**Kick-off: reception android**

A firm that rents out showroom attractions wants a life-size female reception android, standing on a lit, railed platform. It greets visitors, takes a dozen or so spoken questions and answers from stored phrases. We will build 40 a year. It is a mid-priced product: looks matter, but the rental must pay it back.

**Movement**
- Six powered axes in neck and head; arms posed by hand.
- Head turns at least 35° each way and bows at least 15°.
- Eyes look 20° to either side. A blink takes no more than 0.25 s.
- Mouth keeps up with four syllables a second.
- Arms hold any pose from hanging to nearly level.

**Size and handling**
- Within 900 x 900 mm on the floor, leads aside, and under 2.0 m high.
- At most 75 kg. It moves every few weeks, so it must part into loads of at most 50 kg for two people.
- Clothes come off for cleaning.

**Visitors**
- A push of a fifth of its own weight, 1.5 m above the floor, must not tip it. That is the stability test we apply to all standing exhibits.
- Expect 50 N on the head in any direction and 80 N at a wrist.
- An attendant must be able to stop all movement from either side.

**Supply and surroundings**
- Indoors, ten hours a day.
- 220 V, 120 W, through a standard IEC C13 lead.
- The customer's hand microphone has a 6.35 mm jack plug.
- Rental staff will open the product to change phrases and fuses. They must not be able to reach mains voltage there.

**Our shop**

We are a sheet-metal and tube shop that also builds display figures. There is no money for hardened moulding tools at this volume, and final assembly is two fitters with hand tools.

## Design

## What the push test asks of the platform

A fifth of the weight at 1,500 mm overturns with 0.2 x 1,500 = 300 mm times the weight. The centre of mass must therefore lie 300 mm inside every tipping line. Ballast low in the base gains nothing, because the push grows with the weight. What counts is the spread of the feet, and where the centre of mass lies between them.

| Platform | Distance to tipping line | Result |
|---|---|---|
| 500 deep, feet about 400 apart | 200 | tips |
| 710 deep, feet 610 apart | about 305 | just stands |
| 790 deep, feet 690 apart | about 345 | stands |

I take the third, for the second would leave only 7 mm to spare with the arms level. The deck is 770 wide, with feet 732 apart across. The rail makes the overall width 777.

I estimate the centre of mass 343 mm behind the front feet's centres, and the feet's rims add 15. Both arms held level move it forward by about 3 kg x 250 / 69 kg = 11 mm. That leaves 347 mm to the rims, 47 more than needed. The masses are estimates, so this test comes first on the prototype.

## Holding the figure up unseen

The hem hangs about 670 mm above the deck, so a pole behind the figure would show. Two 25 mm steel tubes run inside the legs instead. They stand on a 280 x 290 x 10 foot plate, held by four M8 screws from above.

Fore and aft, the platform tips before a visitor can load the legs further. At 69 kg that is 677 N x 0.362 / 1.412 = 174 N at the shoulder. Each tube then sees about 174 x 1.29 / 2 = 112 N·m. Where it is reamed to 21.5 its section modulus is 695 mm³, which gives 161 MPa, or 161 x 75 / 69 = 175 MPa at the 75 kg limit. S355 yields at 355. The 2 mm pelvis wall round the leg stubs bends locally and must be proof-loaded.

## Six axes in a head's width

Hanging the head directly on a servo would put about 8 N·m into its small output bearing when someone pushes the brow with 50 N. A hollow spindle in two 6804 bearings, 53 mm apart, carries the head instead. The upper one then sees 50 x 209.5 / 53 = 200 N. The turn servo stands in the chest and works a 1:1 link.

The other five servos ride in the head. Putting them in the chest would mean five mechanical drives through a turning neck. This way only leads pass through the spindle's 12 mm bore.

| Axis | Travel | Needs, N·m | Rated / peak, N·m |
|---|---|---|---|
| Turn | ±40° | 0.1 (0.01 kg·m² x 10 rad/s²) | 0.7 / 2.0 |
| Nod | 20° down, 15° up | 0.73 (14.7 N x (90 sin 20° + 20 cos 20°) mm) | 1.3 / 3.8 |
| Jaw | 15° | about 0.55, to be tested | 0.45 / 1.4 |
| Eyes, linked | ±25° | friction, to be tested | 0.1 / 0.32 |
| Each lid | 40° | friction, to be tested | 0.08 / 0.23 |

The nod figure assumes a 1.5 kg head with its centre 90 up and 20 forward. A 15 mm crank on a 30 mm tail doubles the servo's torque, and a spring takes part of the weight. Pins in a sector and in arc slots stop turn and nod, so at the ends of travel a visitor's hand bears on them and not on the gears. Short of that, the gears are driven back.

The jaw exceeds its continuous rating at full opening. That suits syllables, not a mouth held open.

The silicone face buttons into the skull with six pegs and into the jaw with three, so the chin moves with speech. Nod and jaw share the room above the throat, so the controller keeps their sum within 20°.

## Arms that stay where they are put

A bendable wire core would work-harden and break under weekly posing. Each arm has four friction hinges of 6 mm plate on M8 bolts, with fibre washers and disc springs. Each spring should give 2.5 N·m.

The shoulder's pitch and roll have two springs each, so 5 N·m, against 1.5 kg x 9.81 x 0.25 = 3.7 N·m for a level arm. Two thin nuts jammed together keep posing from loosening the bolt. Hardened pins in arc slots end each range.

## Keeping mains away from staff

All 220 V parts sit in one closed, earthed steel box on the bottom cover. The cord plugs in through a window in the rear skirt, so it must be pulled before that cover can drop. A hatch in the deck behind the figure gives access to the controller with its fuses and to the sound modules, at 12 V and less. The mains fuse sits in the inlet and is changed from outside, with the cord pulled. Of the mains box it exposes the closed lid, whose screws lie beyond the opening, and the front wall, where only the 12 V, 6 V and earth leads come out. The vents in that wall are 2.5 mm wide, too narrow for a finger.

One harness carries 6 V and data under the foot plate and up the left leg. It unplugs under the hatch when the figure comes off. Two latching stop buttons, one behind each front post, lie in series and cut the servo supply.

## Materials and processes at 40 a year

| Pieces | Material | Process | What it asks of the shape |
|---|---|---|---|
| Deck, skirts, foot plate | S235 | laser; skirts rolled at the corners | flat blanks, cut edges broken |
| Platform tubes, posts, rails | S235 | sawn, drilled or milled, welded | straight lengths |
| Speaker boxes | DC01, 1.2 mm | laser, folded | grille cut with the blank |
| Bottom cover, mains box | DX51D | laser; box folded | galvanised sheet, no paint |
| Leg tubes, spigots | S355 | sawn and reamed; turned | pilots locate the welds |
| Arm plates | S355, 6 mm | laser, reamed, tapped | flat links, most of them welded in pairs |
| Neck housing, spindle, fork | 6061-T6 | turned, milled | bearing seats in line |
| Trunk shells | ABS | vacuum-formed | draft, split at the widest line |
| Leg covers | PVC, 3 mm | rotation-moulded | closed hollow body |
| Skull, eyeballs, lids | resin | printed | fine detail without tools |
| Jaw, eye carrier, neck shell | PA12 | powder-printed | many functions in one piece |
| Face, neck skin, hands | silicone | cast | undercuts that stretch free |
| Arm padding | foam | moulded | pockets formed by blades |
| Dress | fabric | laser-cut, sewn | seam allowance on sewn panels |

Glass-fibre trunk shells would be stiffer, but hand lay-up of four shells for every figure takes too many hours.

Servos, bearings, ball links, supplies, light modules, speakers, speech modules, boots and wig are bought.

## Building it and getting back in

The platform is welded, coated and fitted on trestles. The mains box is wired and tested on the bench, and goes on with the cover. After that, controller, sound modules and plugs are reached through the hatch.

The figure is built on its foot plate. Boots and legs slide over the tubes, then the body frame is clamped on. Neck and head arrive as finished units. The jacket is drawn up the arms before these are bolted to the shoulders. Last, the figure is set on the platform, screwed down and plugged in.

## Against the brief

| Target | Verdict |
|---|---|
| 900 x 900, under 2.0 m | met: 777 wide, 790 deep plus plugs, 1,744 high |
| 75 kg | to be weighed; the budget is 61 kg, but the pieces add up to about 69 kg. Each millimetre of depth takes 0.037 kg of deck, cover, skirts and side tubes |
| Loads of 50 kg | to be weighed; figure about 20 kg, the rest 41 to 49. A deck 900 deep would make that up to 49 + 110 x 0.037 = 53 |
| Push test | to be tested; 47 mm to spare by estimate |
| Six axes; turn, bow, eyes | met: 40°, 20°, 25° |
| Blink 0.25 s | to be tested; 0.2 s at 400°/s |
| Four syllables a second | to be tested; 0.2 s a cycle at 150°/s. Missed in a deep bow, when the mouth must stay shut; the controller holds speech until the bow is within 20 - 15 = 5° |
| Arms hold their pose | to be tested |
| 50 N on the head | missed: a push on the brow (50 N x 93 mm = 4.7 N·m) beats the nod drive's 3.8 and turns its gears back to the stop. Turn and nod servos need sprung overload horns that yield below their peak torque; their fit has to be worked out. One M5 set screw holds the head on its spindle, which is to be tested |
| 80 N at the wrist | to be tested, plates and welds |
| Stop from either side | two buttons cut the servos' power; to be tested whether the head then sinks, for it has no brake |
| 220 V, 120 W, C13 lead | inlet met; power to be measured. All servos stalled (43 W) plus lights and sound (41 W) need supplies better than 70% efficient |
| Microphone jack | met: 6.35 mm socket in the rear skirt |
| No mains within staff's reach | met |
| Clothes off | skirt met, its side zip parts from end to end; jacket missed as routine work: both arms must be unbolted, and glued foam pads cover their nuts. A zip from each cuff along the underside of the sleeve and down the side seam must let it come off with the arms on; its run past elbow and armpit has to be worked out |
| A dozen questions; ten hours a day | to be tested |
| No hardened moulding tools; two fitters with hand tools | tools met: vacuum-forming, rotation-moulding, casting and foaming as listed do with unhardened moulds; assembly by hand to be tried on the prototype |
| Cost | not costed; parts, hours and the rental's payback have to be worked out before release |

Other compromises remain. The gap under the chin stays open for nod and jaw. A backward or forward push on the rail of 0.37 of the product's weight (0.358 / 0.97), about 250 N, lifts the feet. Visitors will lean there, so this need is missed. What push to allow for has to be worked out, and how to stand it with no load over 50 kg, which a deeper deck soon passes. Changing a power supply means lowering the bottom cover.

The model that follows has no overload horns, no sleeve zips and no cure for the lean on the rail yet, and the product can't be released without them.

design.py (build123d, millimetres) builds the pieces and their assembly, and ends with product, the parts list, where each made piece names the folder of its shop programs. Its other words: bodies: what moves as one, the first standing still; joins: how the copies of a body hold; joints: a tree, each at 0 in the pose drawn; stops: copies that meet at the end of a range; loops: pins that close a linkage; springs: their two ends; cables: drawn only; order: each copy with the way it comes from, and how far; show: about six seconds of the product at work; slings: cloth or cord fast to two bodies; bends: pressed aside as the other moves; limbs: a latch, tab or flap that bends as part of its piece; yearly: how many are made in a year; spec: the ratings, loads, sizes and flows of such a product; drives: what moves each axis; tools: tool points with their payload. Part 1 of 5:

FILE: design.py
"""Life-size reception android on a lit, railed platform: six servo axes in neck and head, arms posed by hand."""

import functools
import math
from bisect import bisect
from itertools import accumulate

from build123d import *

# Left and right are the figure's own: left is +x.

# ---------------------------------------------------------------- Platform
TUBE_WALL, TUBE_CORNER, VENT = 2, 3, 6
EDGE_BREAK = 0.3                                             # on the cut edges that a hand meets
DECK_WIDTH, DECK_FRONT, DECK_CORNER = 770, -390, 40
DECK_REAR = 400                                              # behind the speaker boxes
DECK_Z, SKIRT_Z0, DECK_SHEET = 100, 40, 3
DECK_Y, UNDER_DECK = (DECK_FRONT + DECK_REAR) / 2, DECK_Z - DECK_SHEET
LED_PITCH, SKIRT_LED_Z, SKIRT_LED_HOLE = 24, 65, 10
SKIRT_LED_X = [94 * (k - 2.5) for k in range(6)]
PANEL_Z = 70                                                 # rear panel
INLET_X, INLET_WINDOW, JACK_X = 158, (56, 34), -290          # the cord is pulled out through the window before the cover can drop
INLET_CUT, INLET_SCREWS = (48, 28), 58                       # IEC 60320 C14 with switch and fuse
FRAME_TUBE = (25, 50)
FRAME_Z = UNDER_DECK - FRAME_TUBE[1]
SIDE_TUBE_Y = (-350, 375)
FOOT_Y, FOOT_PAD, FOOT_D = (-328, 362), (22, 26, 10), 30
WIRE_WAYS = {"front": [0], "rear": [-180, 0, 180]}           # holes in the cross tubes
WIRE_WAY_D, HARNESS_HOLE, WIRE_HOLE = 25, 20, 13             # each passes the plugs of its leads
CRUSH_TUBE, PLATE_BOSS, JACK_PLUG = (14, 10), (16, 22), 48   # the boss: across, depth of its thread
COVER_HALF, COVER_Y, COVER_SHEET = 375, (DECK_FRONT + 6, DECK_REAR - 6), 2
HATCH, HATCH_Y, HATCH_PLAY, HATCH_SCREWS, LEDGE = (270, 255), 212.5, 0.5, (127, 107), (28, 4)
HATCH_NOTCH, EDGING = (10, 24), 1.5                          # for the figure's harness
LUG, LUG_HOLE, COVER_LUG_X, BOND_LUG = (20, 38, 4), 30, 225, (-105, 56)      # the last: x and z

PLATE, PLATE_Y, PLATE_CORNER, PLATE_BOLTS = (280, 290, 10), -75, 12, (230, 250)
CROSS_Y = {"front": PLATE_Y - PLATE_BOLTS[1] / 2, "rear": PLATE_Y + PLATE_BOLTS[1] / 2}
PLATE_BOLT_AT = [(a * PLATE_BOLTS[0] / 2, y) for y in CROSS_Y.values() for a in (-1, 1)]
SOLE_Z = DECK_Z + PLATE[2]
CHANNEL, CORD_GRIP = (8, 7), 20                              # under the foot plate, from the left heel to the rear edge

POST, POST_X, POST_Y, POST_LENGTH = (35, 35), 366, -22, 850
COVER_SCREW_X, COVER_SCREW_Y = -60, (-285, -70, 105, 320)    # in the cross tubes and in the side tubes
COVER_SCREWS = [(s * POST_X, y) for y in COVER_SCREW_Y for s in (-1, 1)] + [(COVER_SCREW_X, y) for y in CROSS_Y.values()]
LUG_SCREWS = [(s * COVER_LUG_X, DECK_REAR - DECK_SHEET - LUG_HOLE) for s in (-1, 1)]
UPRIGHT, UPRIGHT_X, UPRIGHT_Y = (40, 25), 266, 147.5
SLOT_PITCH, LIGHT_SLOT, SIDE_SLOT = 122, (60, 8), (64, 9)
POST_SLOTS = [118 + SLOT_PITCH * k for k in range(6)]
UPRIGHT_SLOTS = [264 + SLOT_PITCH * k for k in range(5)]
PLUG_THICK, PLUG_BOLT, PLUG_WIRE = 10, -8, 7.5               # bolt and wire way, from the middle of a tube
SIDE_WIRE_Z = 78
STOP_Z, STOP_PLATE, STOP_SCREWS, STOP_THREAD, STOP_WINDOW = 900, (29, 60, 2), 22, 16, 24      # behind each post
RAIL, RAIL_FRONT, RAIL_NOSE = (45, 20), -44, 22
RAIL_BEND = (POST_X - RAIL[0] / 2, UPRIGHT_Y - RAIL[0] / 2)  # the inside of its corner
RAIL_Z = DECK_Z + POST_LENGTH + RAIL[1] / 2

SPEAKER_BOX, BOX_DEPTH, BOX_SHEET, BOX_BEND = 195, 85, 1.2, 1.2
BOX_X, BOX_Y = 248, 48
GRILLE_D, GRILLE_PITCH, GRILLE_HOLE = 135, 10, 4
SPEAKER_HOLES = 54                                           # half the square of a 130 mm speaker
BOX_FEET, BOX_FOOT_Y, BOX_WIRE_X = 70, 45, 40
BACK_FLANGE, BACK_SCREWS = 20, 65
SENSOR_AT, SENSOR_DOME, SENSOR_SCREWS = (66, 68), 20, 21     # inward and up from the middle of the left box

MIC_AT, TRIPOD_R, TRIPOD_TURN, TRIPOD_HUB, TRIPOD_HIGH = (-254, -157), 84, 20, 54, 120
MIC_TILT, MIC_TURN = 48, 18

# Electronics on the bottom cover: centre, size, holes
MAINS_BOX, MAINS_Y = (400, 114, 42), DECK_REAR - 67
MAINS_VENT = (26, 2.5)                                       # beside the supplies' cases, away from their terminals
MAINS_LID_FLANGE, MAINS_LID_SCREWS = 14, (40, 7)             # half their spacing, and down from the box's rim
OUTLET_X, EARTH_Y = {"6 V": -42, "12 V": 108}, MAINS_Y - 16  # bushes in its front wall, stud in its end wall
EARTH_TERMINALS = {"inlet": 25, "supplies": -25, "platform": 165, "0 V": 205}      # as they lie on the stud, and their angles
MAINS_CLIP_X, MAINS_CLIP_Z, MAINS_CLIP = (72, -30), 83, (6.5, 1.2, 9)              # the clip: eye, thickness, from stud to eye
SUPPLY_12, SUPPLY_6 = ((35, MAINS_Y - 5), (97, 99, 30)), ((-130, MAINS_Y - 5), (97, 129, 30))
SUPPLY_HOLES, TERMINALS = 28, {"live": -40, "neutral": -31, "earth": -22, "minus": 25, "plus": 34}
SOCKET_AT, SOCKET, SOCKET_HOLES, SOCKET_PLUG = (20, 102), (18, 12, 14), 14, 10     # of the figure's harness, under the hatch
STANDOFF = 8
CONTROLLER_AT, CONTROLLER, CONTROLLER_HOLES = (-42, 165), (140, 80), (65, 35)
MODULES = {name: (85, 105 + 42 * k) for k, name in enumerate(("Recogniser", "Player", "Amplifier"))}
MODULE, MODULE_HOLES = (54, 36), 22
BOARD, PLUG_HIGH = 1.6, 6
LIGHT_PLUGS = ("right upright", "right post", "skirt", "floor", "left post", "left upright")
CONTROLLER_PLUGS = {"12 V": (-59, 10), "6 V": (-54, 31), "harness": (10, 31), "right stop": (28, 32), "left stop": (39, 32), "Amplifier": (54, 24),
                    "Player": (61, 5), "Recogniser": (61, -16), "sensor": (46, -32), **{name: (10 * k - 57, -32) for k, name in enumerate(LIGHT_PLUGS)}}
STRIP, STRIP_WIRE_Y = 300, 75
STRIPS = [(-170, -365, 0), (170, -365, 0), (-335, -120, 90), (335, -120, 90)]

# ---------------------------------------------------------------- Figure
SIDES = {"left": 1, "right": -1}
CLOTH = 1.0
LAYER = 1.1                              # from one layer of cloth to the next
SEAM_GAP = 0.1
BODY_Y = 15                              # widest line of the trunk
# Rows: z, half width, front y, back y, fullness, centre x, y of the widest line
TRUNK = [(z, half, front, back, full, 0, BODY_Y) for z, half, front, back, full in (
    (750, 136, -71, 96, 2.7), (845, 153, -79, 108, 2.7), (935, 157, -82, 120, 2.6), (1045, 146, -82, 112, 2.5),
    (1092, 137, -79, 102, 2.4), (1145, 118, -74, 88, 2.3), (1213, 103, -71, 80, 2.2), (1260, 110, -77, 84, 2.3),
    (1300, 117, -82, 89, 2.5), (1340, 121, -83, 93, 2.7), (1365, 126, -80, 94, 2.7), (1388, 140, -74, 93, 2.7),
    (1410, 153, -66, 90, 2.6), (1435, 157, -55, 83, 2.5), (1455, 147, -46, 76, 2.4), (1470, 121, -41, 71, 2.2),
    (1482, 90, -39, 68, 2.1), (1492, 64, -37, 65, 2), (1506, 52, -36, 62, 2), (1530, 48, -35, 60, 2), (1590, 47, -35, 59, 2))]
BUST = (62, 1326, 27)                    # x, z, rise
HEM_Z, LOW_SEAM_Z, WAIST_Z, YOKE_Z, NECKLINE_Z = 772, 1068, 1190, 1396, 1500
SEAM_LAP, HEM = 10, 25
SEAM_ALLOWANCE = 6                       # the panels are cut with it, and drawn to their stitch lines
PRINCESS_X, ARMHOLE_X = 78, 134
WELT = (10, 122)                         # along the mouth of each pocket
ZIP_WIDTH, ZIP_TOP, ZIP_PITCH = 11, 1410, 3
V_POINT, V_ANGLE = (0.5, 1392), 26         # foot of the neckline, and its slant from upright
YOKE_PANEL = 86                          # from the neckline to the slanted seam
COLLAR_FLAP = [(6, -66, 1414), (98, -49, 1438), (54, -22.5, 1500)]
COLLAR = [(1470, 92, -60, 84, 2, 0, BODY_Y), (1488, 75, -50, 72, 2, 0, BODY_Y), (1500, 62, -42, 63.5, 2, 0, BODY_Y), (1512, 52, -36, 58, 2, 0, BODY_Y)]
COLLAR_FRONT = -8
NECK_SKIN_IN, SKIN = 3.4, 2.5
NECK_SKIN, NECK_WALL, NECK_WEB, NECK_HUB_Z, NAPE_HOLE = 1.5, 1.5, 3, 1474, 8
NECK_STRETCH, NECK_RIM = 0.3, [(-28, 1533), (10, 1551), (25, 1562)]      # the skin is cast so much under the shell's size; y and z of the shell's rim
NECK_LAND = 1.5                          # upright, round the flared foot of the neck shell
BIB_HALF, BIB_Z = 90, 1388
SHELL_IN, SHELL_WALL, SHELL_GAP = 6.1, {"Hip shell": 2.6, "Chest shell": 2.8}, 8
HIP_Z, CHEST_Z, SHELL_TOP, SHELL_ARMHOLE_X = 800, 1150, 1486, 118
SHELL_SCREWS = {"front": (990, 1210, 1328), "back": (937, 1030, 1211, 1362)}      # heights
FLANKS = {"Hip shell": ((815, 1128), (850, 960, 1085)), "Chest shell": ((1172, 1345), (1200, 1320))}      # ends of a strip, heights of its screws
FLANK_LAP, WAIST_LAP, LAP_THICK, GLUE_LINE = (-22, 28), 18, 4, 0.1      # from the widest line; above and below the seam
WAIST_END = (40, 45)                     # the waist strip's end faces aim at this x on the widest line, at this angle
FLANK_PROUD = {"Hip shell": 0.3, "Chest shell": 0.5}      # the formed sheet stays so much thicker under the flank screws

LEG_X, LEG_Y = 55, 22
LEG = [(190, 26, -7, 51, 2.1, 53, 22), (260, 30, -12, 56, 2.1, 52, 22), (360, 41, -28, 66, 2.1, 55, 20), (450, 46, -38, 68, 2.1, 58, 16),
       (500, 47, -43, 61, 2.2, 60, 11), (548, 48, -50, 53, 2.3, 61, 5), (630, 55, -53, 62, 2.2, 63, 6), (745, 62, -58, 76, 2.1, 67, 10),
       (810, 63, -60, 82, 2.1, 67, 12)]
LEG_ENDS, LEG_WALL, LEG_EDGE, LEG_HOLE = (205, 795), 3, 7, 25.25
SOLE, BOOT_WALL = 8, 1.5
BOOT = [(118, 37, -160, 62, 2.3, 58, -70), (132, 37, -157, 63, 2.3, 58, -66), (146, 36, -138, 63, 2.3, 57, -50), (162, 37, -98, 62, 2.2, 55, -20),
        (182, 38, -58, 61, 2.1, 53, 6), (212, 39, -34, 61, 2.1, 52, 16), (255, 40, -26, 63, 2.1, 52, 20), (360, 46, -33, 71, 2.1, 55, 20),
        (452, 51, -43, 73, 2.1, 58, 16)]

# The head's sizes are taken from the nod axis.
NECK_Y, NOD_Z = 10, 1560
HEAD = [(z, half, front, back, full, 0, 0) for z, half, front, back, full in (
    (-27, 9, -70, 20, 3), (-25, 19, -76, 30, 3), (-20, 27, -80, 38, 2.9), (-10, 37, -83, 45, 2.7), (2, 44.5, -83, 50, 2.4), (16, 50.5, -84, 56, 2.25),
    (34, 56, -85, 64, 2.35), (55, 60, -85, 74, 2.75), (75, 61, -85, 80, 3.1), (95, 63, -87, 83, 2.9), (120, 65, -85, 82, 2.6),
    (145, 57, -71, 69, 2.3), (163, 39, -48, 46, 2.1), (172, 20, -24, 23, 2), (175, 9, -11, 10, 2))]
EYE_X, EYE_Y, EYE_Z, EYE_R = 31, -69, 74, 13
LID_GAP, LID_WALL = 0.5, 1
SOCKET_R, EYE_SKIN = 15, 1.6
EYE_OPENING = [(-13, -2.5), (-8, 3.5), (0, 6.5), (8, 5), (14, 1), (8, -4.5), (0, -6), (-7, -5)]     # from the inner corner, round the top
NOSE = [(26, 0, 8), (30, 2, 8), (34, 8, 8), (40, 13, 8.5), (46, 11.5, 8), (56, 7, 7.5), (70, 2.5, 7.5), (84, 0, 8), (92, 0, 8)]     # z, rise, half width
MOUTH_Z, MOUTH_HALF, MOUTH_GAP = 17, 17, 1.4
EAR = (58, 56, 8, 4, 19)                 # x, z, half width, thickness, half height
NECK_ROOM, THROAT_ROOM, NOD_RANGE = 47.5, 45, (-15, 20)
SKIN_LIP = (0.9, 2)                      # finds the skull's edge
# Headed pegs of the skin, buttoned into the skull at upper lip, cheeks and brows, and into the jaw at lower lip and chin: x and z
SKIN_PEGS = {"skull": [(s * x, z) for x, z in ((14, 31), (34, 50), (30, 98)) for s in (-1, 1)], "jaw": [(-10, 3), (10, 3), (0, -7)]}
PEG, PEG_HEAD, PEG_PLAY = (5, 4.5), (7, 2.5), 0.2      # across and long; play in the holes, and between jaw and skin
CHIN, CHIN_FLOOR = (34, -40), -22        # half width and back of what the jaw carries; the skin's inside under it
CHIN_PEG_Y = -77                         # the head of the chin's peg
WIG = [(z, half, front, back, 2.2, 0, mid) for z, half, front, back, mid in (
    (-180, 84, 92, 112, 102), (-150, 106, 70, 114, 92), (-105, 120, 28, 110, 66), (-60, 118, -12, 104, 42), (0, 111, -50, 100, 22),
    (50, 101, -84, 98, 8), (95, 92, -97, 97, 2), (134, 79, -92, 88, 0), (161, 60, -69, 68, 0), (178, 33, -39, 39, 0), (184, 10, -12, 12, 0))]
FRINGE_Z, FRINGE_HALF = 92, 49

SHOULDER_X, SHOULDER_Z = 158, 1412
UPPER_ARM, FOREARM = 160, 234
# The pose: shoulder pitch and roll, twist, elbow, the hand's turn about its screw, the bend of the wrist
POSE = {"left": (6, 1, 42, 45, 28, 24), "right": (22, 1, 65, 44, 19, 18)}
UPPER_SLEEVE = [(-150, 38, -38, 38, 2, 0, 0), (-130, 38, -38, 38, 2, 0, 0), (-90, 37, -41, 41, 2.1, 1, 0), (-55, 34, -44, 44, 2.2, 1, 0),
                (-20, 42, -47, 47, 2.3, -12, 0), (8, 48, -46, 46, 2.5, -23, 0), (30, 43, -38, 38, 2.3, -30, 0), (44, 30, -26, 26, 2, -34, 0),
                (51, 14, -11, 11, 2, -38, 0)]
SLEEVE_END, UNDER_SLEEVE_TOP, SLEEVE_SEAM = -140, -60, ARMHOLE_X + 1 - SHOULDER_X
FORE_SLEEVE = [(-245, 25, -21, 43, 2.5, 0, 13), (-200, 26, -29, 38, 2.3, 0, 5), (-130, 30, -36, 36, 2.1, 0, 0), (-60, 35, -38, 38, 2, 0, 0),
               (0, 37, -37, 37, 2, 0, 0), (22, 36.9, -36.9, 36.9, 2, 0, 0), (125, 35, -35, 35, 2, 0, 0)]
ELBOW_BEND_R, ELBOW_LAP = 52, 30

# The hand's sizes are taken from the wrist: x toward the fingers, y toward the thumb, z through its back.
WRIST_SCREW, WRIST_BEND = 26, 18         # from the cuff up to the screw, and from the screw down to the bend
PALM = [(-5, 19, -13, 11, 2.2, 0, -1), (4, 20, -12, 12, 2.2, 0, 0), (20, 24, -12, 12, 2.3, 1, 0), (40, 29, -11, 11, 2.6, 1, 0), (55, 31, -10, 10, 3, -1, 0),
        (64, 31, -10, 7.5, 3, -1, -1), (72, 29, -9.5, 2, 3, -1, -4), (76, 24, -7.5, -3, 2.6, -1, -5)]
KNUCKLE, FINGER_BEND = 60, 18
FINGERS = [(21, 64, 8, 7), (6, 71, 4, 7.2), (-9, 65, 1, 7), (-23, 50, -3, 6.2)]      # y, length, splay, radius
THUMB = (22, 15, 62, 24, 8.6)            # x and y of its root, length, splay, radius

# ---------------------------------------------------------------- Head mechanism: y and z from the nod axis
SERVO = {"long": 40, "wide": 20, "below": 28, "above": 10, "flange": (54, 2.5), "offset": 10, "horn": (12.5, 15.5), "screw": 3,
         "holes": [(a * 24, b * 5) for a in (-1, 1) for b in (-1, 1)]}
MICRO = {"long": 23, "wide": 12, "below": 18, "above": 7, "flange": (32, 2), "offset": 5.5, "horn": (9.5, 12), "screw": 2,
         "holes": [(-14, 0), (14, 0)]}
ROD_ENDS = {3: (3, 7, 9, 3.5, 5.5, 15), 2: (2.4, 5, 7.5, 3, 4, 12)}      # thread: ball radius and width, eye across and width, shank across and length
SMALL_BEARING = (4, 13, 5)               # 624
PLATE_X, SIDE_PLATE, NUT_STRIP = 23, 2, (6.5, 17, 3)
NOD_STOP_R, NOD_STOP_PIN, NOD_OVERRUN = 14, (4, 12), 3
SIDE_OUTLINE = [(-13, -21), (12, -21), (14, 12), (52, 50), (52, 108), (40, 140), (-35.5, 140), (-35.5, 96), (-39, 91), (-39, 42), (-22, 24)]
FORK_IN, FORK_OUT, FORK_HALF, FORK_BACK, FORK_BASE, FORK_TAIL = 12, 20, 16, 19, 16, 30
NOD_SHAFT, NOD_CRANK = (15, 65), 15
JAW_AXIS, JAW_SHAFT, JAW_CRANK, JAW_LEVER = (-15, 35), (-12, 82), 15, 20
JAW_X, JAW_SEAT, JAW_RANGE = (27, 32), 13.02, (0, 15)
REAR_TIE, CROWN_TIES = (44, 66), [(-22, 132), (30, 132)]
CROWN_Y, CROWN_Z = (-30, 38), (124, 140)
SKULL_SCREWS = {"front": [(-12, -10), (12, -10)], "back": [(-12, 16), (12, 16)]}
SKULL_WALL, SKULL_LOW, SKULL_CEILING = 2, 24, 168            # the ceiling is the cap's; under the skin it lies lower by the skin
EYE_WINDOW, EYE_WINDOW_SPLAY = 35, 45                        # opened toward the temple, so that its rim is square to the wall
SCREW_TUBE, TUBE_FLOOR = (11, 7.5), 4                        # a skull screw lies at the bottom of a tube
PILLARS, PILLAR_Y, PILLAR_SPIGOT, PILLAR_PLAY, PILLAR_WEB = [(-17, 44), (17, 44)], -50, (6, 2), 0.2, 3      # from the face back to the eye carrier
RIM_SCREWS, RIM_BOSS = [(-51.5, 47), (51.5, 47)], (7, 14)    # they tie the cap to the skull, behind the ears
JAW_SPRING_X, JAW_SPRING_AT = -35.5, ((-36, 19), (-22, 58))
NOD_SPRING_X = 7
CARRIER_SCREWS = [(-33, 52), (-33, 84)]
CARRIER_BAR, TONGUE = (-47, -38), (7, 4)
EYE_TAIL_Z, TIE_R, DRIVE_R = (65, 68), 16, 25
EYE_SHAFT, EYE_CRANK = (5, -27), 17
IRIS_D, IRIS_DEPTH, EYE_PIN_HOLE, TONGUE_HOLE = 14, 3.5, 2.15, 2.09
LID_POST, LID_HUB, LID_BORE, LID_EDGE, LID_BACK = 3, 7, 4.02, 17, 97
LID_LEVER, LID_LEVER_DROP, LID_LEVER_X = 14, 15, (11, 14)
LID_SHAFT, LID_CRANK, LID_CRANK_DROP = (-43, 108), 13, 20
TOWER, TOWER_OUTLINE = 5, [(-39, 80), (-25, 80), (-25, 118), (-31, 123), (-31, 131), (-47, 131), (-47, 96), (-39, 90)]
LEAD_SOCKET, SOCKET_X, SOCKET_Z = (4, 10.5, 30), (-16, -8, 0, 8, 16), 102      # a servo's plug in its extension lead's socket

# ---------------------------------------------------------------- Body frame
LEG_TUBE, LEG_BORE, LEG_REAMED, LEG_SLIT = 25, 21.5, 54, (3, 40)
SPIGOT_D, SPIGOT_BORE, SPIGOT_COLLAR, SPIGOT_LENGTH, SPIGOT_PILOT = LEG_BORE - 0.05, 16, 12, 62, (HARNESS_HOLE - 0.1, PLATE[2] - CHANNEL[1])
SPIGOT_MOUTH = 0.8                                          # a chamfer, where the harness turns into the bore
LEG_CLAMP, CLAMP_SCREW = (45, 15), (17.5, 5)                # outside and width; where its screw's head bears
PELVIS, PELVIS_LENGTH, PELVIS_Z = (50, 30), 160, 880
SPINE, BAR_HALF, BAR_TOP = 30, 110, 1398
SHELL_POST, POST_THREAD, SHELL_WASHER = 10, 10, 1
HARNESS_CLIP_Z, CLIP_EYE = (1070, 1105), 5
SERVO_BOARD, SERVO_BOARD_HOLES, SERVO_BOARD_Z, BOARD_SPACER = (66, 104), (9, 47), 1282, 6
SERVO_PLUGS = {"harness": (0, -35), **{name: (9 * k - 24, 30) for k, name in enumerate(("left lid", "jaw", "eye", "nod", "right lid", "turn"))}}

# Each bolt is screwed tight through the fixed plate, and two thin nuts are jammed on it, so that posing turns neither bolt nor nut.
BRACKET, BONE_HALF, JOINT_R, PIVOT, PIVOT_HOLE = 6, 17, 25.5, 8, 8.3
FRICTION_D, FRICTION = 25, 1.5
DISC_D, DISC_SPRING = 23, 1              # fitted; free, one is 1.7 high and a nested pair 2.6
TWIST_DISC_D = 20                        # the twist's is smaller, and 1.45 high when free: it lies 2 clear of the inner weld
WELD_LEG = 4                             # both twist plates lap their mates in an open corner, which takes the outer weld 2 below the friction face
DISC_SPRINGS = (2, 2, 1, 1)              # nested at pitch, roll, twist and elbow; each gives over 900 N, and 2.5 N m of friction
STOP_R, STOP_PIN, STOP_SLOT = 17, (8, 12), 8.6
STOP_HOLE = STOP_PIN[0] - 0.02
PITCH_RANGE, ROLL_RANGE, TWIST_RANGE, ELBOW_RANGE = (0, 90), (0, 30), (-70, 70), (0, 100)
PITCH_X = BAR_HALF + BRACKET + FRICTION - SHOULDER_X        # inner face of the pitch plate, from the shoulder
ROLL_Y, TWIST_Z, ELBOW_X = 18, -48, 22                      # outer faces of the hanger, the twist plate and the upper bone
FORE_BONE = [(0, BONE_HALF), (40, 11), (FOREARM - WRIST_SCREW, 9)]      # from the elbow, half width
FORE_BONE_X, TANG = ELBOW_X - 2 * BRACKET - FRICTION, 3
UPPER_PAD_END, PAD_TONGUE_Z, PAD_ROOM, FORE_PAD = -66, -35, 57, (-185, -34)
ELBOW_PAD, ELBOW_BALL = [(31.3, 92.5), (34.5, 70), (34.5, 30)], 31      # radius, height above the elbow
SHUT_OFF = 5                             # the pad's top falls away from the parting by this angle, for the mould's blades shut on it

# Neck
BRIDGE, BRIDGE_Z, SHELF = (98, 47, 5), 1437, 4
BRIDGE_POST, BRIDGE_SCREWS = 12, (43, 8)
HOUSING_D, HOUSING_BORE, HOUSING_TOP, HOUSING_FLANGE, HOUSING_CIRCLE = 40, 28, 1500, (62, 5), 50
NECK_BEARING, BEARING_PRESS = (20, 32, 7), 0.01              # 6804
JOURNAL, SPINDLE_BORE, SPINDLE_END, SPINDLE_FLAT = 19.98, 12, 1421, 8.5
FORK_Z, FORK_SCREW, STUB_FLAT = 1506, 5, 9
LEVER_Z, LEVER, LEVER_PLAY, TURN_CRANK, TURN_LINK = 1424.5, 6, 0.3, 24, 37
TURN_STOP_R, TURN_STOP, TURN_STOP_PIN, PIN_PRESS = 16.5, 43, (6, 12), 0.03

# ---------------------------------------------------------------- Standard parts
CAP_HEADS = {2: (3.8, 2, 1.5), 3: (5.5, 3, 2.5), 4: (7, 4, 3), 5: (8.5, 5, 4), 6: (10, 6, 5)}      # ISO 4762: across, high, key
BUTTON_HEADS = {3: (5.7, 1.65, 2), 4: (7.6, 2.2, 2.5), 5: (9.5, 2.75, 3)}            # ISO 7380
SUNK_HEAD = 2.24                                                                     # ISO 10642: across, in diameters
PAN_HEADS = {2.2: (4.2, 1.8), 2.9: (5.5, 2.4)}
HEXAGONS = {2: (4, 1.6), 3: (5.5, 2.4), 4: (7, 3.2), 5: (8, 4.7), 8: (13, 6.8), 10: (16, 8.4)}      # ISO 4032: across flats, high
LOCK_NUTS, BOLT_HEADS, THIN_NUT = {3: 4, 4: 5, 5: 6.2}, {8: 5.3}, (13, 4)           # the last: ISO 4035 M8
SPRING_WASHER, TOOTHED_WASHER = (14.8, 8.1, 2), (8, 4.3, 0.5)      # DIN 127 B and DIN 6798 A: outside, bore, thick
RIVET_NUTS, RIVET_NECK = {3: (5, 9), 4: (6, 10)}, 4.5                                # hole, length; the plain part before the thread
TERMINAL = 0.8
LED_MODULE, LED_LENS = (58, 12, 3.5), (7, 3)
MIC_BODY, MIC_HEAD = (23, 33, 128), 47
MIC_MESH = (-36, -24, -12, 12, 24, 36, 48, 60, 72, 84)


# ---------------------------------------------------------------- Sculpting

LOW = (Align.CENTER, Align.CENTER, Align.MIN)
HIGH = (Align.CENTER, Align.CENTER, Align.MAX)


def sin(angle):
    return math.sin(math.radians(angle))


def cos(angle):
    return math.cos(math.radians(angle))


def bell(*offsets):
    """1 in the middle of a swelling, fading to 0 at about twice its reach."""
    return math.exp(-sum(v * v for v in offsets))


def ramp(value, start, end):
    """An easy step from 0 at start to 1 at end."""
    t = min(max((value - start) / (end - start), 0), 1)
    return t * t * (3 - 2 * t)


def faired(rows, stations):
    """A fair curve through rows of sizes, which never overshoots them."""
    steps = [b - a for a, b in zip(stations, stations[1:])]
    rates = [[(v - u) / h for u, v in zip(a, b)] for a, b, h in zip(rows, rows[1:], steps)]
    slopes = [rates[0], *([2 * p * q / (p + q) if p * q > 0 else 0 for p, q in zip(a, b)] for a, b in zip(rates, rates[1:])), rates[-1]]

    def at(s):
        k = min(max(bisect(stations, s) - 1, 0), len(steps) - 1)
        t, h = (s - stations[k]) / steps[k], steps[k]
        return [(1 + 2 * t) * (1 - t) ** 2 * a + t * (1 - t) ** 2 * h * p + t * t * (3 - 2 * t) * b + t * t * (t - 1) * h * q
                for a, b, p, q in zip(rows[k], rows[k + 1], slopes[k], slopes[k + 1])]
    return at


def rings(rows, inset=0.0, relief=None, lift=None, bend=None, between=None, step=12, around=48, crowd=0.0, half=False):
    """Rings of points on a sculpted surface. A row is (z, half width, front y, back y, fullness, centre x, y of the widest line);
    fullness 2 is an ellipse, 4 nearly square. relief moves a point forward, lift raises it off the surface, bend curves the whole,
    inset gives the surface that far inside, between keeps a range of heights, crowd gathers the points at the front, half keeps the front only."""
    stations = [0, *accumulate(math.hypot(b[0] - a[0], max(abs(v - u) for u, v in zip(a[1:4], b[1:4]))) for a, b in zip(rows, rows[1:]))]
    row_at = faired(rows, stations)

    def point(s, turn):
        z, wide, front, back, full, x0, y0 = row_at(s)
        turn -= crowd * (math.sin(2 * turn) * 0.7 if half else math.sin(turn))
        across, ahead = math.sin(turn), math.cos(turn)
        full = full if ahead > 0 else min(full, 2.5)
        r = (abs(across) ** full + abs(ahead) ** full) ** (-1 / full)
        x, y = x0 + wide * r * across, y0 - (y0 - front if ahead > 0 else back - y0) * r * ahead
        if relief and ahead > 0:
            y -= relief(x, y, z) * ramp(ahead, 0, 0.45)
        return Vector(x, y, z)

    first, last = 0, stations[-1]
    if between:
        fine = [last * k / 1000 for k in range(1001)]
        first, last = (fine[min(bisect([row_at(s)[0] for s in fine], z), 1000)] for z in between)
    count, grid = max(round((last - first) / step), 4), []
    for k in range(count + 1):
        s, ring = first + (last - first) * k / count, []
        for j in range(around + half):
            turn = (math.tau * j / around - math.pi) / (1 + half)
            p = point(s, turn)
            if inset or lift:
                normal = (point(s, turn + 0.03) - point(s, turn - 0.03)).cross(point(s + 2, turn) - point(s - 2, turn)).normalized()
                if k in (0, count):
                    level = Vector(normal.X, normal.Y, 0)
                    normal = level.normalized() / max(level.length, 0.6)
                p += normal * ((lift(p.X, p.Y, p.Z) if lift else 0) - inset)
            ring.append(bend(p) if bend else p)
        grid.append(ring)
    return grid


def sculpt(rows, inset=0.0, **how):
    """The solid inside a sculpted surface."""
    grid = rings(rows, inset, **how)
    return Solid.make_loft([Wire([Edge.make_spline(ring, periodic=True, parameters=list(range(len(ring) + 1)))]) for ring in grid])


def hollow(outer, inner):
    """The wall between two sculpted solids that end in the same planes."""
    skins = [max(solid.faces(), key=lambda f: f.geom_type != GeomType.PLANE) for solid in (outer, inner)]
    ends = [solid.faces().filter_by(GeomType.PLANE).sort_by(Axis.Z) for solid in (outer, inner)]
    lands = [Face(a.outer_wire(), [b.outer_wire()]) for a, b in zip(*ends)]
    return Solid(Shell([*skins, *lands])).fix()


# ---------------------------------------------------------------- Common features


def block(x, y, z, mode=Mode.ADD):
    """A box between three pairs of limits."""
    with Locations(tuple(sum(pair) / 2 for pair in (x, y, z))):
        return Box(*(abs(b - a) for a, b in (x, y, z)), mode=mode)


def holes(plane, points, d, depth, mode=Mode.SUBTRACT):
    """Round holes (or bosses) from a plane, along its normal."""
    with Locations(plane), Locations(*points):
        Cylinder(d / 2, abs(depth), align=LOW if depth > 0 else HIGH, mode=mode)


def countersinks(z, points, d):
    """For ISO 10642 heads, in the face at z."""
    with Locations(across_z(z)), Locations(*points):
        Cone(d / 2, SUNK_HEAD * d / 2, (SUNK_HEAD - 1) * d / 2, align=HIGH, mode=Mode.SUBTRACT)


def rims(plate):
    """The outline and the slots of a flat piece, on both its faces; round holes are left out."""
    return plate.faces().filter_by(Plane.XY).edges().filter_by(lambda edge: not edge.is_closed)


def across_x(x):
    """The plane at x; its coordinates are y and z."""
    return Plane.YZ.offset(x)


def across_y(y):
    """The plane at y; its coordinates are x and z, its normal is -y."""
    return Plane.XZ.offset(-y)


def across_z(z):
    return Plane.XY.offset(z)


def seat(point, up, ahead=None):
    """The place of a part whose z axis points along up, and whose x axis along ahead."""
    return Plane(point, x_dir=ahead, z_dir=up).location


def corners(x, y):
    return [(a * x, b * y) for b in (-1, 1) for a in (-1, 1)]


def polar(radius, angle):
    return radius * cos(angle), radius * sin(angle)


def arc_slot(radius, start, end, width, mode=Mode.SUBTRACT):
    """The slot of a stop pin (or the lobe round it), for a sketch."""
    SlotArc(Edge.make_circle(radius, start_angle=start, end_angle=end), width, mode=mode)


def box_tube(wide, high, length):
    """Steel box section along z."""
    with BuildSketch() as section:
        RectangleRounded(wide, high, TUBE_CORNER)
        RectangleRounded(wide - 2 * TUBE_WALL, high - 2 * TUBE_WALL, TUBE_CORNER - TUBE_WALL, mode=Mode.SUBTRACT)
    with BuildPart(mode=Mode.PRIVATE) as tube:
        extrude(section.sketch, length)
    return tube.part


def ring(outside, bore, length, edge=0.0):
    with BuildPart(mode=Mode.PRIVATE) as piece:
        Cylinder(outside / 2, length, align=LOW)
        Cylinder(bore / 2, length, align=LOW, mode=Mode.SUBTRACT)
        if edge:
            chamfer(piece.edges().filter_by(GeomType.CIRCLE), edge)
    return piece.part


def turned(outline):
    """A solid of revolution about z, from (radius, z) corners."""
    with BuildPart(mode=Mode.PRIVATE) as piece:
        with BuildSketch(Plane.XZ):
            Polygon(*outline, align=None)
        revolve(axis=Axis.Z)
    return piece.part


def k_factor(radius, thick):
    return 0.38 if radius <= thick else 0.43 if radius <= 3 * thick else 0.5


def allowance(angle, radius, thick):
    return math.radians(abs(angle)) * (radius + k_factor(radius, thick) * thick)


def bend_line(face, radius, thick, angle=90):
    """Where the middle of a bend lies in the flat, if the outer faces meet that far out; and where the flange's outer face starts."""
    setback, length = (radius + thick) * math.tan(math.radians(abs(angle) / 2)), allowance(angle, radius, thick)
    return face - setback + length / 2, face - 2 * setback + length


def folded(flat, thick, bends):
    """Sheet metal from its flat. A bend is (from, to, angle, inside radius); its flange lies left of the line. Inner bends come first."""
    folds, faces, parts = [], flat, []
    for start, end, angle, radius in bends:
        a, b, length = Vector(start), Vector(end), allowance(angle, radius, thick)
        along = (b - a).normalized()
        out = Vector(-along.Y, along.X)
        band = Plane((a + b) / 2, x_dir=along, z_dir=(0, 0, 1)) * Face.make_rect((b - a).length + 0.2, length)
        axis = Axis(a - out * length / 2 + Vector(0, 0, thick + radius if angle > 0 else -radius), along)
        for zone in (flat & band).faces():
            root = zone.edges().sort_by(Axis((0, 0, 0), out))[0]
            parts.append((zone.center() - out * length / 4, Solid.revolve(Face.extrude(root, (0, 0, thick)), abs(angle), axis if angle > 0 else Axis(axis.position, -along))))
        folds.append((a, out, length, axis, angle))
        faces = faces - band
    parts += [(face.center(), Solid.extrude(face, (0, 0, thick))) for face in faces.faces()]
    for a, out, length, axis, angle in folds[::-1]:
        parts = [(spot, solid.translate(-out * length).rotate(axis, angle) if (spot - a).dot(out) > 0 else solid) for spot, solid in parts]
    first, *rest = [solid for _, solid in parts]
    return first.fuse(*rest, tol=1e-4).clean()


# ---------------------------------------------------------------- Platform

def in_post(s, offset):
    return s * POST_X, POST_Y + offset


def in_upright(s, offset):
    return s * UPRIGHT_X + offset, UPRIGHT_Y


BOX_FOOT_AT = [(s * BOX_X + a * BOX_FEET, BOX_Y + BOX_FOOT_Y) for s in (1, -1) for a in (-1, 1)]
BOX_WIRE_AT = [(s * BOX_X + BOX_WIRE_X, BOX_Y + BOX_FOOT_Y) for s in (1, -1)]
PLUG_BOLT_AT, PLUG_WIRE_AT = ([tube(s, offset) for tube in (in_post, in_upright) for s in (1, -1)] for offset in (PLUG_BOLT, PLUG_WIRE))


def make_deck():
    with BuildPart() as deck:
        with BuildSketch():
            with Locations((0, DECK_Y)):
                RectangleRounded(DECK_WIDTH, DECK_REAR - DECK_FRONT, DECK_CORNER)
            with Locations((0, HATCH_Y)):
                RectangleRounded(*HATCH, 8, mode=Mode.SUBTRACT)
            for points, d in ((PLATE_BOLT_AT + PLUG_BOLT_AT, 10), (BOX_FOOT_AT, 6), (PLUG_WIRE_AT, WIRE_HOLE), (BOX_WIRE_AT, HARNESS_HOLE)):
                with Locations(*points):
                    Circle(d / 2, mode=Mode.SUBTRACT)
        extrude(amount=DECK_SHEET)
        chamfer(rims(deck).group_by(Axis.Z)[-1], EDGE_BREAK)
    return deck.part


def deck_hatch_flat():
    with BuildSketch() as flat:
        RectangleRounded(*(v - 2 * HATCH_PLAY for v in HATCH), 8)
        with Locations(*corners(*HATCH_SCREWS)):
            Circle(2.25, mode=Mode.SUBTRACT)
        with Locations((0, HATCH_SCREWS[1])), GridLocations(12, 0, 8, 1):
            SlotOverall(20, 4, rotation=90, mode=Mode.SUBTRACT)
        with Locations((LEG_X, HATCH_PLAY - HATCH[1] / 2)):
            SlotOverall(2 * HATCH_NOTCH[1], HATCH_NOTCH[0], rotation=90, mode=Mode.SUBTRACT)
    return flat.sketch, DECK_SHEET


def make_deck_hatch():
    """Flush with the deck, over controller, fuses, sound modules and the plug of the harness"""
    flat, thick = deck_hatch_flat()
    with BuildPart() as hatch:
        extrude(flat, thick)
        chamfer(rims(hatch), EDGE_BREAK)
        countersinks(thick, corners(*HATCH_SCREWS), 4)
    return hatch.part


def make_hatch_ledge():
    """Welded under the edge of the opening, which lies toward -x"""
    with BuildPart() as ledge:
        with BuildSketch():
            RectangleRounded(LEDGE[0], 2 * HATCH_SCREWS[1] + 20, 3)
            with Locations(*[(HATCH_SCREWS[0] - HATCH[0] / 2, s * HATCH_SCREWS[1]) for s in (-1, 1)]):
                Circle(2, mode=Mode.SUBTRACT)
        extrude(amount=LEDGE[1])
    return ledge.part


def make_frame_lug():
    """Welded on by its square end. Two take screws of the bottom cover; the third, masked bare, takes the earth lead"""
    with BuildPart() as lug:
        with BuildSketch() as outline:
            Rectangle(*LUG[:2], align=(Align.CENTER, Align.MIN))
            fillet(outline.vertices().group_by(Axis.Y)[-1], 5)
            with Locations((0, LUG_HOLE)):
                Circle(2, mode=Mode.SUBTRACT)
        extrude(amount=LUG[2])
    return lug.part


def skirt_flat(which):
    """x along the skirt as seen from inside, y up from its lower edge; the underside is its outer face."""
    radius, high = DECK_CORNER - DECK_SHEET, UNDER_DECK - SKIRT_Z0
    line, start = bend_line(DECK_WIDTH / 2, radius, DECK_SHEET)
    with BuildSketch() as flat:
        Rectangle(2 * (start + DECK_REAR - DECK_Y), high, align=(Align.CENTER, Align.MIN))
        if which == "front":
            with Locations(*[(x, SKIRT_LED_Z - SKIRT_Z0) for x in SKIRT_LED_X]), GridLocations(LED_PITCH, 0, 3, 1):
                Circle(SKIRT_LED_HOLE / 2, mode=Mode.SUBTRACT)
        else:
            with Locations((INLET_X, PANEL_Z - SKIRT_Z0)):
                RectangleRounded(*INLET_WINDOW, 4, mode=Mode.SUBTRACT)
            with Locations((JACK_X, PANEL_Z - SKIRT_Z0)):
                Circle(5.2, mode=Mode.SUBTRACT)
    return flat.sketch, DECK_SHEET, [((line, high), (line, 0), 90, radius), ((-line, 0), (-line, high), 90, radius)]


def sheet_piece(flat):
    with BuildPart() as piece:
        add(folded(*flat))
    return piece.part


def make_skirt(which):
    """Its top edge and its ends are welded; the lower edge and the mouths of its openings are broken."""
    with BuildPart() as skirt:
        add(folded(*skirt_flat(which)))
        lower = skirt.edges().group_by(Axis.Y, tol_digits=2)[0].filter_by(lambda edge: edge.length > 2 * DECK_SHEET)
        mouths = [edge for wire in skirt.faces().sort_by(Axis.Z)[0].inner_wires() for edge in wire.edges()]
        chamfer([*lower, *mouths], EDGE_BREAK)
    return skirt.part


def make_side_tube():
    """z runs toward the front, y up."""
    wide, high = FRAME_TUBE
    front, rear = SIDE_TUBE_Y
    with BuildPart() as tube:
        add(box_tube(wide, high, rear - front))
        holes(across_y(high / 2), [(0, rear - POST_Y - PLUG_BOLT)], CRUSH_TUBE[0], high)
        holes(across_y(high / 2), [(0, rear - POST_Y - PLUG_WIRE)], WIRE_HOLE, 3)
        holes(across_x(-wide / 2), [(SIDE_WIRE_Z - FRAME_Z - high / 2, rear - POST_Y - PLUG_WIRE)], HARNESS_HOLE, wide)
        holes(across_y(-high / 2), [(0, rear - y) for y in FOOT_Y], 12, -3)
        holes(across_y(-high / 2), [(0, rear - y) for y in COVER_SCREW_Y], RIVET_NUTS[4][0], -3)
    return tube.part


def make_cross_tube(which):
    """z runs along x, y up."""
    wide, high = FRAME_TUBE
    half = POST_X - wide / 2
    with BuildPart() as tube:
        add(Pos(0, 0, -half) * box_tube(wide, high, 2 * half))
        holes(across_y(high / 2), [(0, s * PLATE_BOLTS[0] / 2) for s in (-1, 1)], PLATE_BOSS[0], high)
        holes(across_y(-high / 2), [(0, COVER_SCREW_X)], RIVET_NUTS[4][0], -3)
        holes(across_x(-wide / 2), [(0, x) for x in WIRE_WAYS[which]], WIRE_WAY_D, wide)
    return tube.part


def make_crush_tube():
    """Welded through a frame tube, so that a bolt can't squash it."""
    with BuildPart() as tube:
        add(ring(*CRUSH_TUBE, FRAME_TUBE[1]))
    return tube.part


def make_plate_boss():
    """Welded through a cross tube; the foot plate is screwed to it from above."""
    across, deep = PLATE_BOSS
    with BuildPart() as boss:
        Cylinder(across / 2, FRAME_TUBE[1], align=LOW)
        holes(across_z(FRAME_TUBE[1]), [(0, 0)], 8, -deep)
        holes(across_z(FRAME_TUBE[1]), [(0, 0)], 6.8, -deep - 2)
    return boss.part


def make_foot_pad():
    with BuildPart() as pad:
        with BuildSketch():
            RectangleRounded(*FOOT_PAD[:2], 2)
            Circle(5, mode=Mode.SUBTRACT)
        extrude(amount=FOOT_PAD[2])
    return pad.part


SUPPLY_SCREW_AT = [(x + a * SUPPLY_HOLES, y) for (x, y), _ in (SUPPLY_12, SUPPLY_6) for a in (-1, 1)]
SOCKET_SCREW_AT = [(SOCKET_AT[0], SOCKET_AT[1] + b * SOCKET_HOLES) for b in (-1, 1)]
STRIP_WIRE_AT = [(x, STRIP_WIRE_Y) for x, _, _ in STRIPS[2:]]
STANDOFF_AT = [(CONTROLLER_AT[0] + x, CONTROLLER_AT[1] + y) for x, y in corners(*CONTROLLER_HOLES)] + [
    (x + a * MODULE_HOLES, y) for x, y in MODULES.values() for a in (-1, 1)]


def bottom_cover_flat():
    front, rear = COVER_Y
    with BuildSketch() as flat:
        with Locations((0, (front + rear) / 2)):
            RectangleRounded(2 * COVER_HALF, rear - front, 30)
        with Locations(*[(s * COVER_HALF, y) for s in (-1, 1) for y in (*FOOT_Y, POST_Y + PLUG_BOLT)]):
            RectangleRounded(2 * (COVER_HALF - POST_X) + FOOT_D + 2, FOOT_PAD[1] + 10, 3, mode=Mode.SUBTRACT)
        for points, d in ((COVER_SCREWS + LUG_SCREWS, 5), (SUPPLY_SCREW_AT + SOCKET_SCREW_AT, 3.6), (STANDOFF_AT, 4.2), (STRIP_WIRE_AT, WIRE_HOLE)):
            with Locations(*points):
                Circle(d / 2, mode=Mode.SUBTRACT)
        with Locations((-275, MAINS_Y - 20), (275, MAINS_Y - 20)), GridLocations(14, 35, 8, 2):
            SlotOverall(20, 4, rotation=90, mode=Mode.SUBTRACT)
    return flat.sketch, COVER_SHEET


def make_bottom_cover():
    """It carries the electronics"""
    flat, thick = bottom_cover_flat()
    with BuildPart() as cover:
        extrude(flat, thick)
        chamfer(rims(cover), EDGE_BREAK)
    return cover.part


def mains_box_flat():
    """All that carries 220 V lies in it; it is wired, tested and closed on the bench. The supplies' screws clamp it to the bottom cover"""
    long, wide, high = MAINS_BOX
    (x_line, x_wall), (y_line, y_wall) = (bend_line(v / 2, BOX_BEND, BOX_SHEET) for v in (long, wide))
    bend, panel = allowance(90, BOX_BEND, BOX_SHEET) / 2, PANEL_Z - FRAME_Z
    (x_span, x_zone), (y_span, y_zone) = ((line - bend - 1.4, line + bend + 0.6) for line in (x_line, y_line))
    x_edge, y_edge = x_wall + high - BOX_BEND - 0.3, y_wall + high
    with BuildSketch() as flat:
        Rectangle(2 * x_span, 2 * y_zone)
        Rectangle(2 * x_zone, 2 * y_span)
        with GridLocations(0, y_edge + y_zone, 1, 2):
            Rectangle(long - 2 * BOX_SHEET - 0.4, y_edge - y_zone)
        with GridLocations(x_edge + x_zone, 0, 2, 1):
            Rectangle(x_edge - x_zone, wide)
        with Locations((INLET_X, y_wall + panel)):
            RectangleRounded(*INLET_CUT, 1, mode=Mode.SUBTRACT)
            with GridLocations(INLET_SCREWS, 0, 2, 1):
                Circle(1.7, mode=Mode.SUBTRACT)
        with Locations(*[(x - 10, -y_wall - panel) for (x, _), _ in (SUPPLY_12, SUPPLY_6)], (SUPPLY_6[0][0] - 10, y_wall + panel)), GridLocations(6, 0, 11, 1):
            SlotOverall(*MAINS_VENT, rotation=90, mode=Mode.SUBTRACT)
        for points, d in (([(x, y - MAINS_Y) for x, y in SUPPLY_SCREW_AT], 3.6), ([(x, -y_wall - panel) for x in OUTLET_X.values()], WIRE_HOLE),
                          ([(x, y_wall + MAINS_CLIP_Z - FRAME_Z) for x in MAINS_CLIP_X], 3), ([(x_wall + panel, EARTH_Y - MAINS_Y)], 4.5),
                          (corners(x_wall + high - MAINS_LID_SCREWS[1], MAINS_LID_SCREWS[0]), 2.3)):
            with Locations(*points):
                Circle(d / 2, mode=Mode.SUBTRACT)
    return flat.sketch, BOX_SHEET, [((-x_span, y_line), (x_span, y_line), 90, BOX_BEND), ((x_span, -y_line), (-x_span, -y_line), 90, BOX_BEND),
                                    ((x_line, y_span), (x_line, -y_span), 90, BOX_BEND), ((-x_line, -y_span), (-x_line, y_span), 90, BOX_BEND)]


def make_mains_box():
    return sheet_piece(mains_box_flat())

def mains_lid_flat():
    """The underside is its top. It has no vents, so that a spill through the hatch's joint runs off"""
    (long, wide, _), (apart, down) = MAINS_BOX, MAINS_LID_SCREWS
    line, start = bend_line(long / 2 + BOX_SHEET, BOX_BEND, BOX_SHEET)
    with BuildSketch() as flat:
        RectangleRounded(2 * (start + MAINS_LID_FLANGE), wide, 2)
        with Locations(*corners(start + BOX_SHEET + down, apart)):
            Circle(1.7, mode=Mode.SUBTRACT)
    return flat.sketch, BOX_SHEET, [((line, wide / 2), (line, -wide / 2), 90, BOX_BEND), ((-line, -wide / 2), (-line, wide / 2), 90, BOX_BEND)]


def make_mains_lid():
    return sheet_piece(mains_lid_flat())


PLATE_HOLES = corners(*(v / 2 for v in PLATE_BOLTS))


def foot_plate_flat():
    with BuildSketch() as flat:
        RectangleRounded(*PLATE[:2], PLATE_CORNER)
        with Locations(*PLATE_HOLES):
            Circle(4.5, mode=Mode.SUBTRACT)
        with Locations(*[(s * LEG_X, LEG_Y - PLATE_Y) for s in (-1, 1)]):
            Circle(HARNESS_HOLE / 2, mode=Mode.SUBTRACT)
    return flat.sketch, PLATE[2]


def make_foot_plate():
    """The harness lies in its channel, so that the figure never stands on it."""
    flat, thick = foot_plate_flat()
    with BuildPart() as plate:
        extrude(flat, thick)
        chamfer(rims(plate), EDGE_BREAK)
        countersinks(thick, PLATE_HOLES, 8)
        block((LEG_X - CHANNEL[0] / 2, LEG_X + CHANNEL[0] / 2), (LEG_Y - PLATE_Y, PLATE[1] / 2), (0, CHANNEL[1]), mode=Mode.SUBTRACT)
    return plate.part


# ---------------------------------------------------------------- Railing

def lit_tube(section, heights):
    """A light module shows through each front slot; it goes in through the slot at the side."""
    wide, deep = section
    with BuildPart() as tube:
        add(box_tube(wide, deep, POST_LENGTH))
        with BuildSketch(across_y(-deep / 2)) as front:
            with Locations(*[(0, z) for z in heights]):
                SlotOverall(*LIGHT_SLOT, rotation=90)
        extrude(front.sketch, TUBE_WALL, dir=(0, 1, 0), mode=Mode.SUBTRACT)
        with BuildSketch(Plane.YZ) as sides:
            with Locations(*[(0, z) for z in heights]):
                SlotOverall(*SIDE_SLOT, rotation=90)
        extrude(sides.sketch, wide / 2, both=True, mode=Mode.SUBTRACT)
        right, *_, left = tube.faces().sort_by(Axis.X)
        chamfer([edge for face in (left, right, tube.faces().sort_by(Axis.Y)[0]) for wire in face.inner_wires() for edge in wire.edges()], EDGE_BREAK)
    return tube.part


def make_post():
    rear, stop = across_y(POST[1] / 2), STOP_Z - DECK_Z
    with BuildPart() as post:
        add(lit_tube(POST, POST_SLOTS))
        holes(rear, [(0, stop)], STOP_WINDOW, TUBE_WALL)
        holes(rear, [(0, stop + s * STOP_SCREWS) for s in (-1, 1)], 2.3, TUBE_WALL)
    return post.part


def make_stop_plate():
    """The yellow ground of a stop button, which is fitted and wired on the bench"""
    with BuildPart() as plate:
        with BuildSketch():
            RectangleRounded(*STOP_PLATE[:2], 4)
            Circle(STOP_THREAD / 2 + 0.2, mode=Mode.SUBTRACT)
            with GridLocations(0, 2 * STOP_SCREWS, 1, 2):
                Circle(1.7, mode=Mode.SUBTRACT)
        extrude(amount=STOP_PLATE[2])
    return plate.part


def make_upright():
    return lit_tube(UPRIGHT, UPRIGHT_SLOTS)


def tube_plug(section):
    """Welded into one half of a tube's foot, for its bolt; the leads and their plugs pass through the other half"""
    with BuildPart() as plug:
        with BuildSketch(), Locations((-0.2, 0)):
            RectangleRounded(section[0] / 2 - TUBE_WALL - 0.4, section[1] - 2 * TUBE_WALL - 0.4, 2, align=(Align.MAX, Align.CENTER))
        extrude(amount=PLUG_THICK)
        holes(Plane.XY, [(PLUG_BOLT, 0)], 8, PLUG_THICK)
    return plug.part


def make_post_plug():
    return tube_plug(POST)


def make_upright_plug():
    return tube_plug(UPRIGHT)


def make_side_rail():
    with BuildPart() as bar:
        add(box_tube(*RAIL, RAIL_BEND[1] - RAIL_FRONT))
    return bar.part


def make_rear_rail():
    """Vented into the uprights, for welding and baking"""
    with BuildPart() as bar:
        add(box_tube(*RAIL, 2 * RAIL_BEND[0]))
        holes(across_y(-RAIL[1] / 2), [(0, RAIL_BEND[0] + s * UPRIGHT_X) for s in (-1, 1)], VENT, -TUBE_WALL)
    return bar.part


def make_rail_corner():
    """A quadrant, welded between two bars."""
    wide, high = RAIL
    with BuildPart() as corner:
        with BuildSketch(Plane.XZ) as section:
            Rectangle(wide, high, align=(Align.MIN, Align.CENTER))
            fillet(section.vertices().group_by(Axis.X)[-1], TUBE_CORNER)
        revolve(axis=Axis.Z, revolution_arc=90)
    return corner.part


def make_rail_cap():
    wide, high = RAIL
    with BuildPart() as cap:
        with BuildSketch() as section:
            RectangleRounded(wide, high, TUBE_CORNER)
        extrude(amount=RAIL_NOSE)
        with BuildSketch(Plane.XZ) as plan:
            RectangleRounded(wide + 0.2, 2 * RAIL_NOSE - 0.2, RAIL_NOSE - 0.5)
        extrude(plan.sketch, high, both=True, mode=Mode.INTERSECT)
        with BuildSketch() as plug:
            RectangleRounded(wide - 2 * TUBE_WALL - 0.3, high - 2 * TUBE_WALL - 0.3, 1.5)
        extrude(plug.sketch, -14)
        chamfer(cap.edges().group_by(Axis.Z)[0], 0.8)
        block((-15, 15), (-5, 5), (-14, 10), mode=Mode.SUBTRACT)
    return cap.part


# ---------------------------------------------------------------- Speaker boxes

SENSOR_SCREW_AT = [(SENSOR_AT[0] + s * SENSOR_SCREWS, SENSOR_AT[1]) for s in (-1, 1)]


def speaker_box_flat(sensor=False):
    """The underside is the front; y is up, so the floor is the flange at -y."""
    half = SPEAKER_BOX / 2
    line, start = bend_line(half, BOX_BEND, BOX_SHEET)
    root, edge = line - allowance(90, BOX_BEND, BOX_SHEET) / 2, start + BOX_DEPTH
    span, zone = root - 1.4, 2 * line - root + 0.6
    grille = [(i * GRILLE_PITCH, j * GRILLE_PITCH) for i in range(-7, 8) for j in range(-7, 8) if math.hypot(i, j) * GRILLE_PITCH < GRILLE_D / 2]
    with BuildSketch() as flat:
        for turn, wide in ((0, half), (90, half - BOX_SHEET - 0.2)):
            Rectangle(2 * span, 2 * zone, rotation=turn)
            with Locations(Rot(0, 0, turn)), Locations((0, (edge + zone) / 2), (0, -(edge + zone) / 2)):
                Rectangle(2 * wide, edge - zone)
        for points, d in ((grille, GRILLE_HOLE), (corners(SPEAKER_HOLES, SPEAKER_HOLES), 4), (corners(edge - BACK_FLANGE / 2, BACK_SCREWS), 3.4),
                          ([(a * BOX_FEET, -start - BOX_FOOT_Y) for a in (-1, 1)], 6.4), ([(-BOX_WIRE_X, -start - BOX_FOOT_Y)], HARNESS_HOLE + 1),
                          *[([SENSOR_AT], SENSOR_DOME + 0.6), (SENSOR_SCREW_AT, 3.4)] * sensor):
            with Locations(*points):
                Circle(d / 2, mode=Mode.SUBTRACT)
    return flat.sketch, BOX_SHEET, [((line, span), (line, -span), 90, BOX_BEND), ((-line, -span), (-line, span), 90, BOX_BEND),
                                    ((-span, line), (span, line), 90, BOX_BEND), ((span, -line), (-span, -line), 90, BOX_BEND)]


def make_speaker_box(sensor=False):
    """Its rim, each corner with its seam, and the mouths of the grille are broken."""
    with BuildPart() as box:
        add(folded(*speaker_box_flat(sensor)))
        edges = box.edges().filter_by(lambda edge: edge.length > BOX_DEPTH / 2)
        outer = edges.filter_by(Axis.Z).group_by(lambda edge: abs(edge.center().X), tol_digits=2)[-1]
        grille = box.faces().sort_by(Axis.Z)[0].edges().filter_by(GeomType.CIRCLE).filter_by(lambda edge: edge.arc_center.length < GRILLE_D / 2)
        chamfer([*edges.group_by(Axis.Z, tol_digits=2)[-1], *outer, *grille], EDGE_BREAK)
    return box.part


def speaker_back_flat():
    half = SPEAKER_BOX / 2 - BOX_SHEET
    line, start = bend_line(half, BOX_BEND, BOX_SHEET)
    with BuildSketch() as flat:
        Rectangle(2 * (start + BACK_FLANGE), 2 * half - 1)
        with Locations(*corners(start + BACK_FLANGE / 2, BACK_SCREWS)):
            Circle(1.15, mode=Mode.SUBTRACT)
    return flat.sketch, BOX_SHEET, [((line, half), (line, -half), 90, BOX_BEND), ((-line, -half), (-line, half), 90, BOX_BEND)]


def make_speaker_back():
    """Its upper and lower edges are broken."""
    with BuildPart() as back:
        add(folded(*speaker_back_flat()))
        lower, *_, upper = back.edges().filter_by(lambda edge: edge.length > 1.5 * BOX_SHEET).group_by(Axis.Y, tol_digits=2)
        chamfer([*lower, *upper], EDGE_BREAK)
    return back.part


def circuit_board(size, points):
    with BuildPart() as board:
        with BuildSketch():
            Rectangle(*size)
            with Locations(*points):
                Circle(1.6, mode=Mode.SUBTRACT)
        extrude(amount=BOARD)
    return board.part


def make_controller_board():
    return circuit_board(CONTROLLER, corners(*CONTROLLER_HOLES))


def make_servo_board():
    return circuit_board(SERVO_BOARD, corners(*SERVO_BOARD_HOLES))


# ---------------------------------------------------------------- Trunk and dress

def bust(x, y, z):
    apart, height, rise = BUST
    return rise * bell(max(abs(x) - apart, 0) / 36, (z - height) / (58 if z > height else 44)) * (1 - 0.2 * bell(x / 34))


def creases(x, y, z):
    """Where the dress stands off the body: pockets, the folds of the skirt, its stitched hem, and creases at the waist."""
    side = abs(x)
    pockets = 7 * bell((side - 104) / 17, (z - 985) / 48) * (y < 0)
    folds = 3.5 * bell((side - 18 - (985 - z) * 0.3) / 17, (z - 880) / 95) + 2.5 * bell((z - 975 + side * 0.25) / 13, x / 70)
    waist = (1 + math.sin(z / 4.6 + side / 24)) * 1.3 * bell((z - 1125) / 50) * ramp(side, 25, 90)
    hem = CLOTH * ramp(z, HEM_Z + HEM + 5, HEM_Z + HEM - 5) - 0.8 * bell((z - HEM_Z - HEM) / 5)
    return (pockets + folds + waist + hem) * ramp(z, 1290, 1230)


@functools.cache
def dressed(inset, low, high):
    return sculpt(TRUNK, inset, relief=bust, lift=creases, between=(low, high), step=8.5, around=62)


def draft_ridge(x, y, z):
    """It lets the shells leave their forms"""
    return 0.07 * max(14 - abs(y - BODY_Y), 0) * ramp(z, 1440, 1400)


@functools.cache
def bare(inset, low, high):
    return sculpt(TRUNK, inset, relief=bust, lift=draft_ridge, between=(low, high), step=9, around=56)


FAR = 300
FRONT, BACK = (-FAR, BODY_Y - SEAM_GAP / 2), (BODY_Y + SEAM_GAP / 2, FAR)
SKIRT_Z, BODICE_Z, YOKE_SPAN = (HEM_Z, LOW_SEAM_Z + SEAM_LAP), (LOW_SEAM_Z, YOKE_Z), (YOKE_Z - SEAM_LAP / 2, NECKLINE_Z)
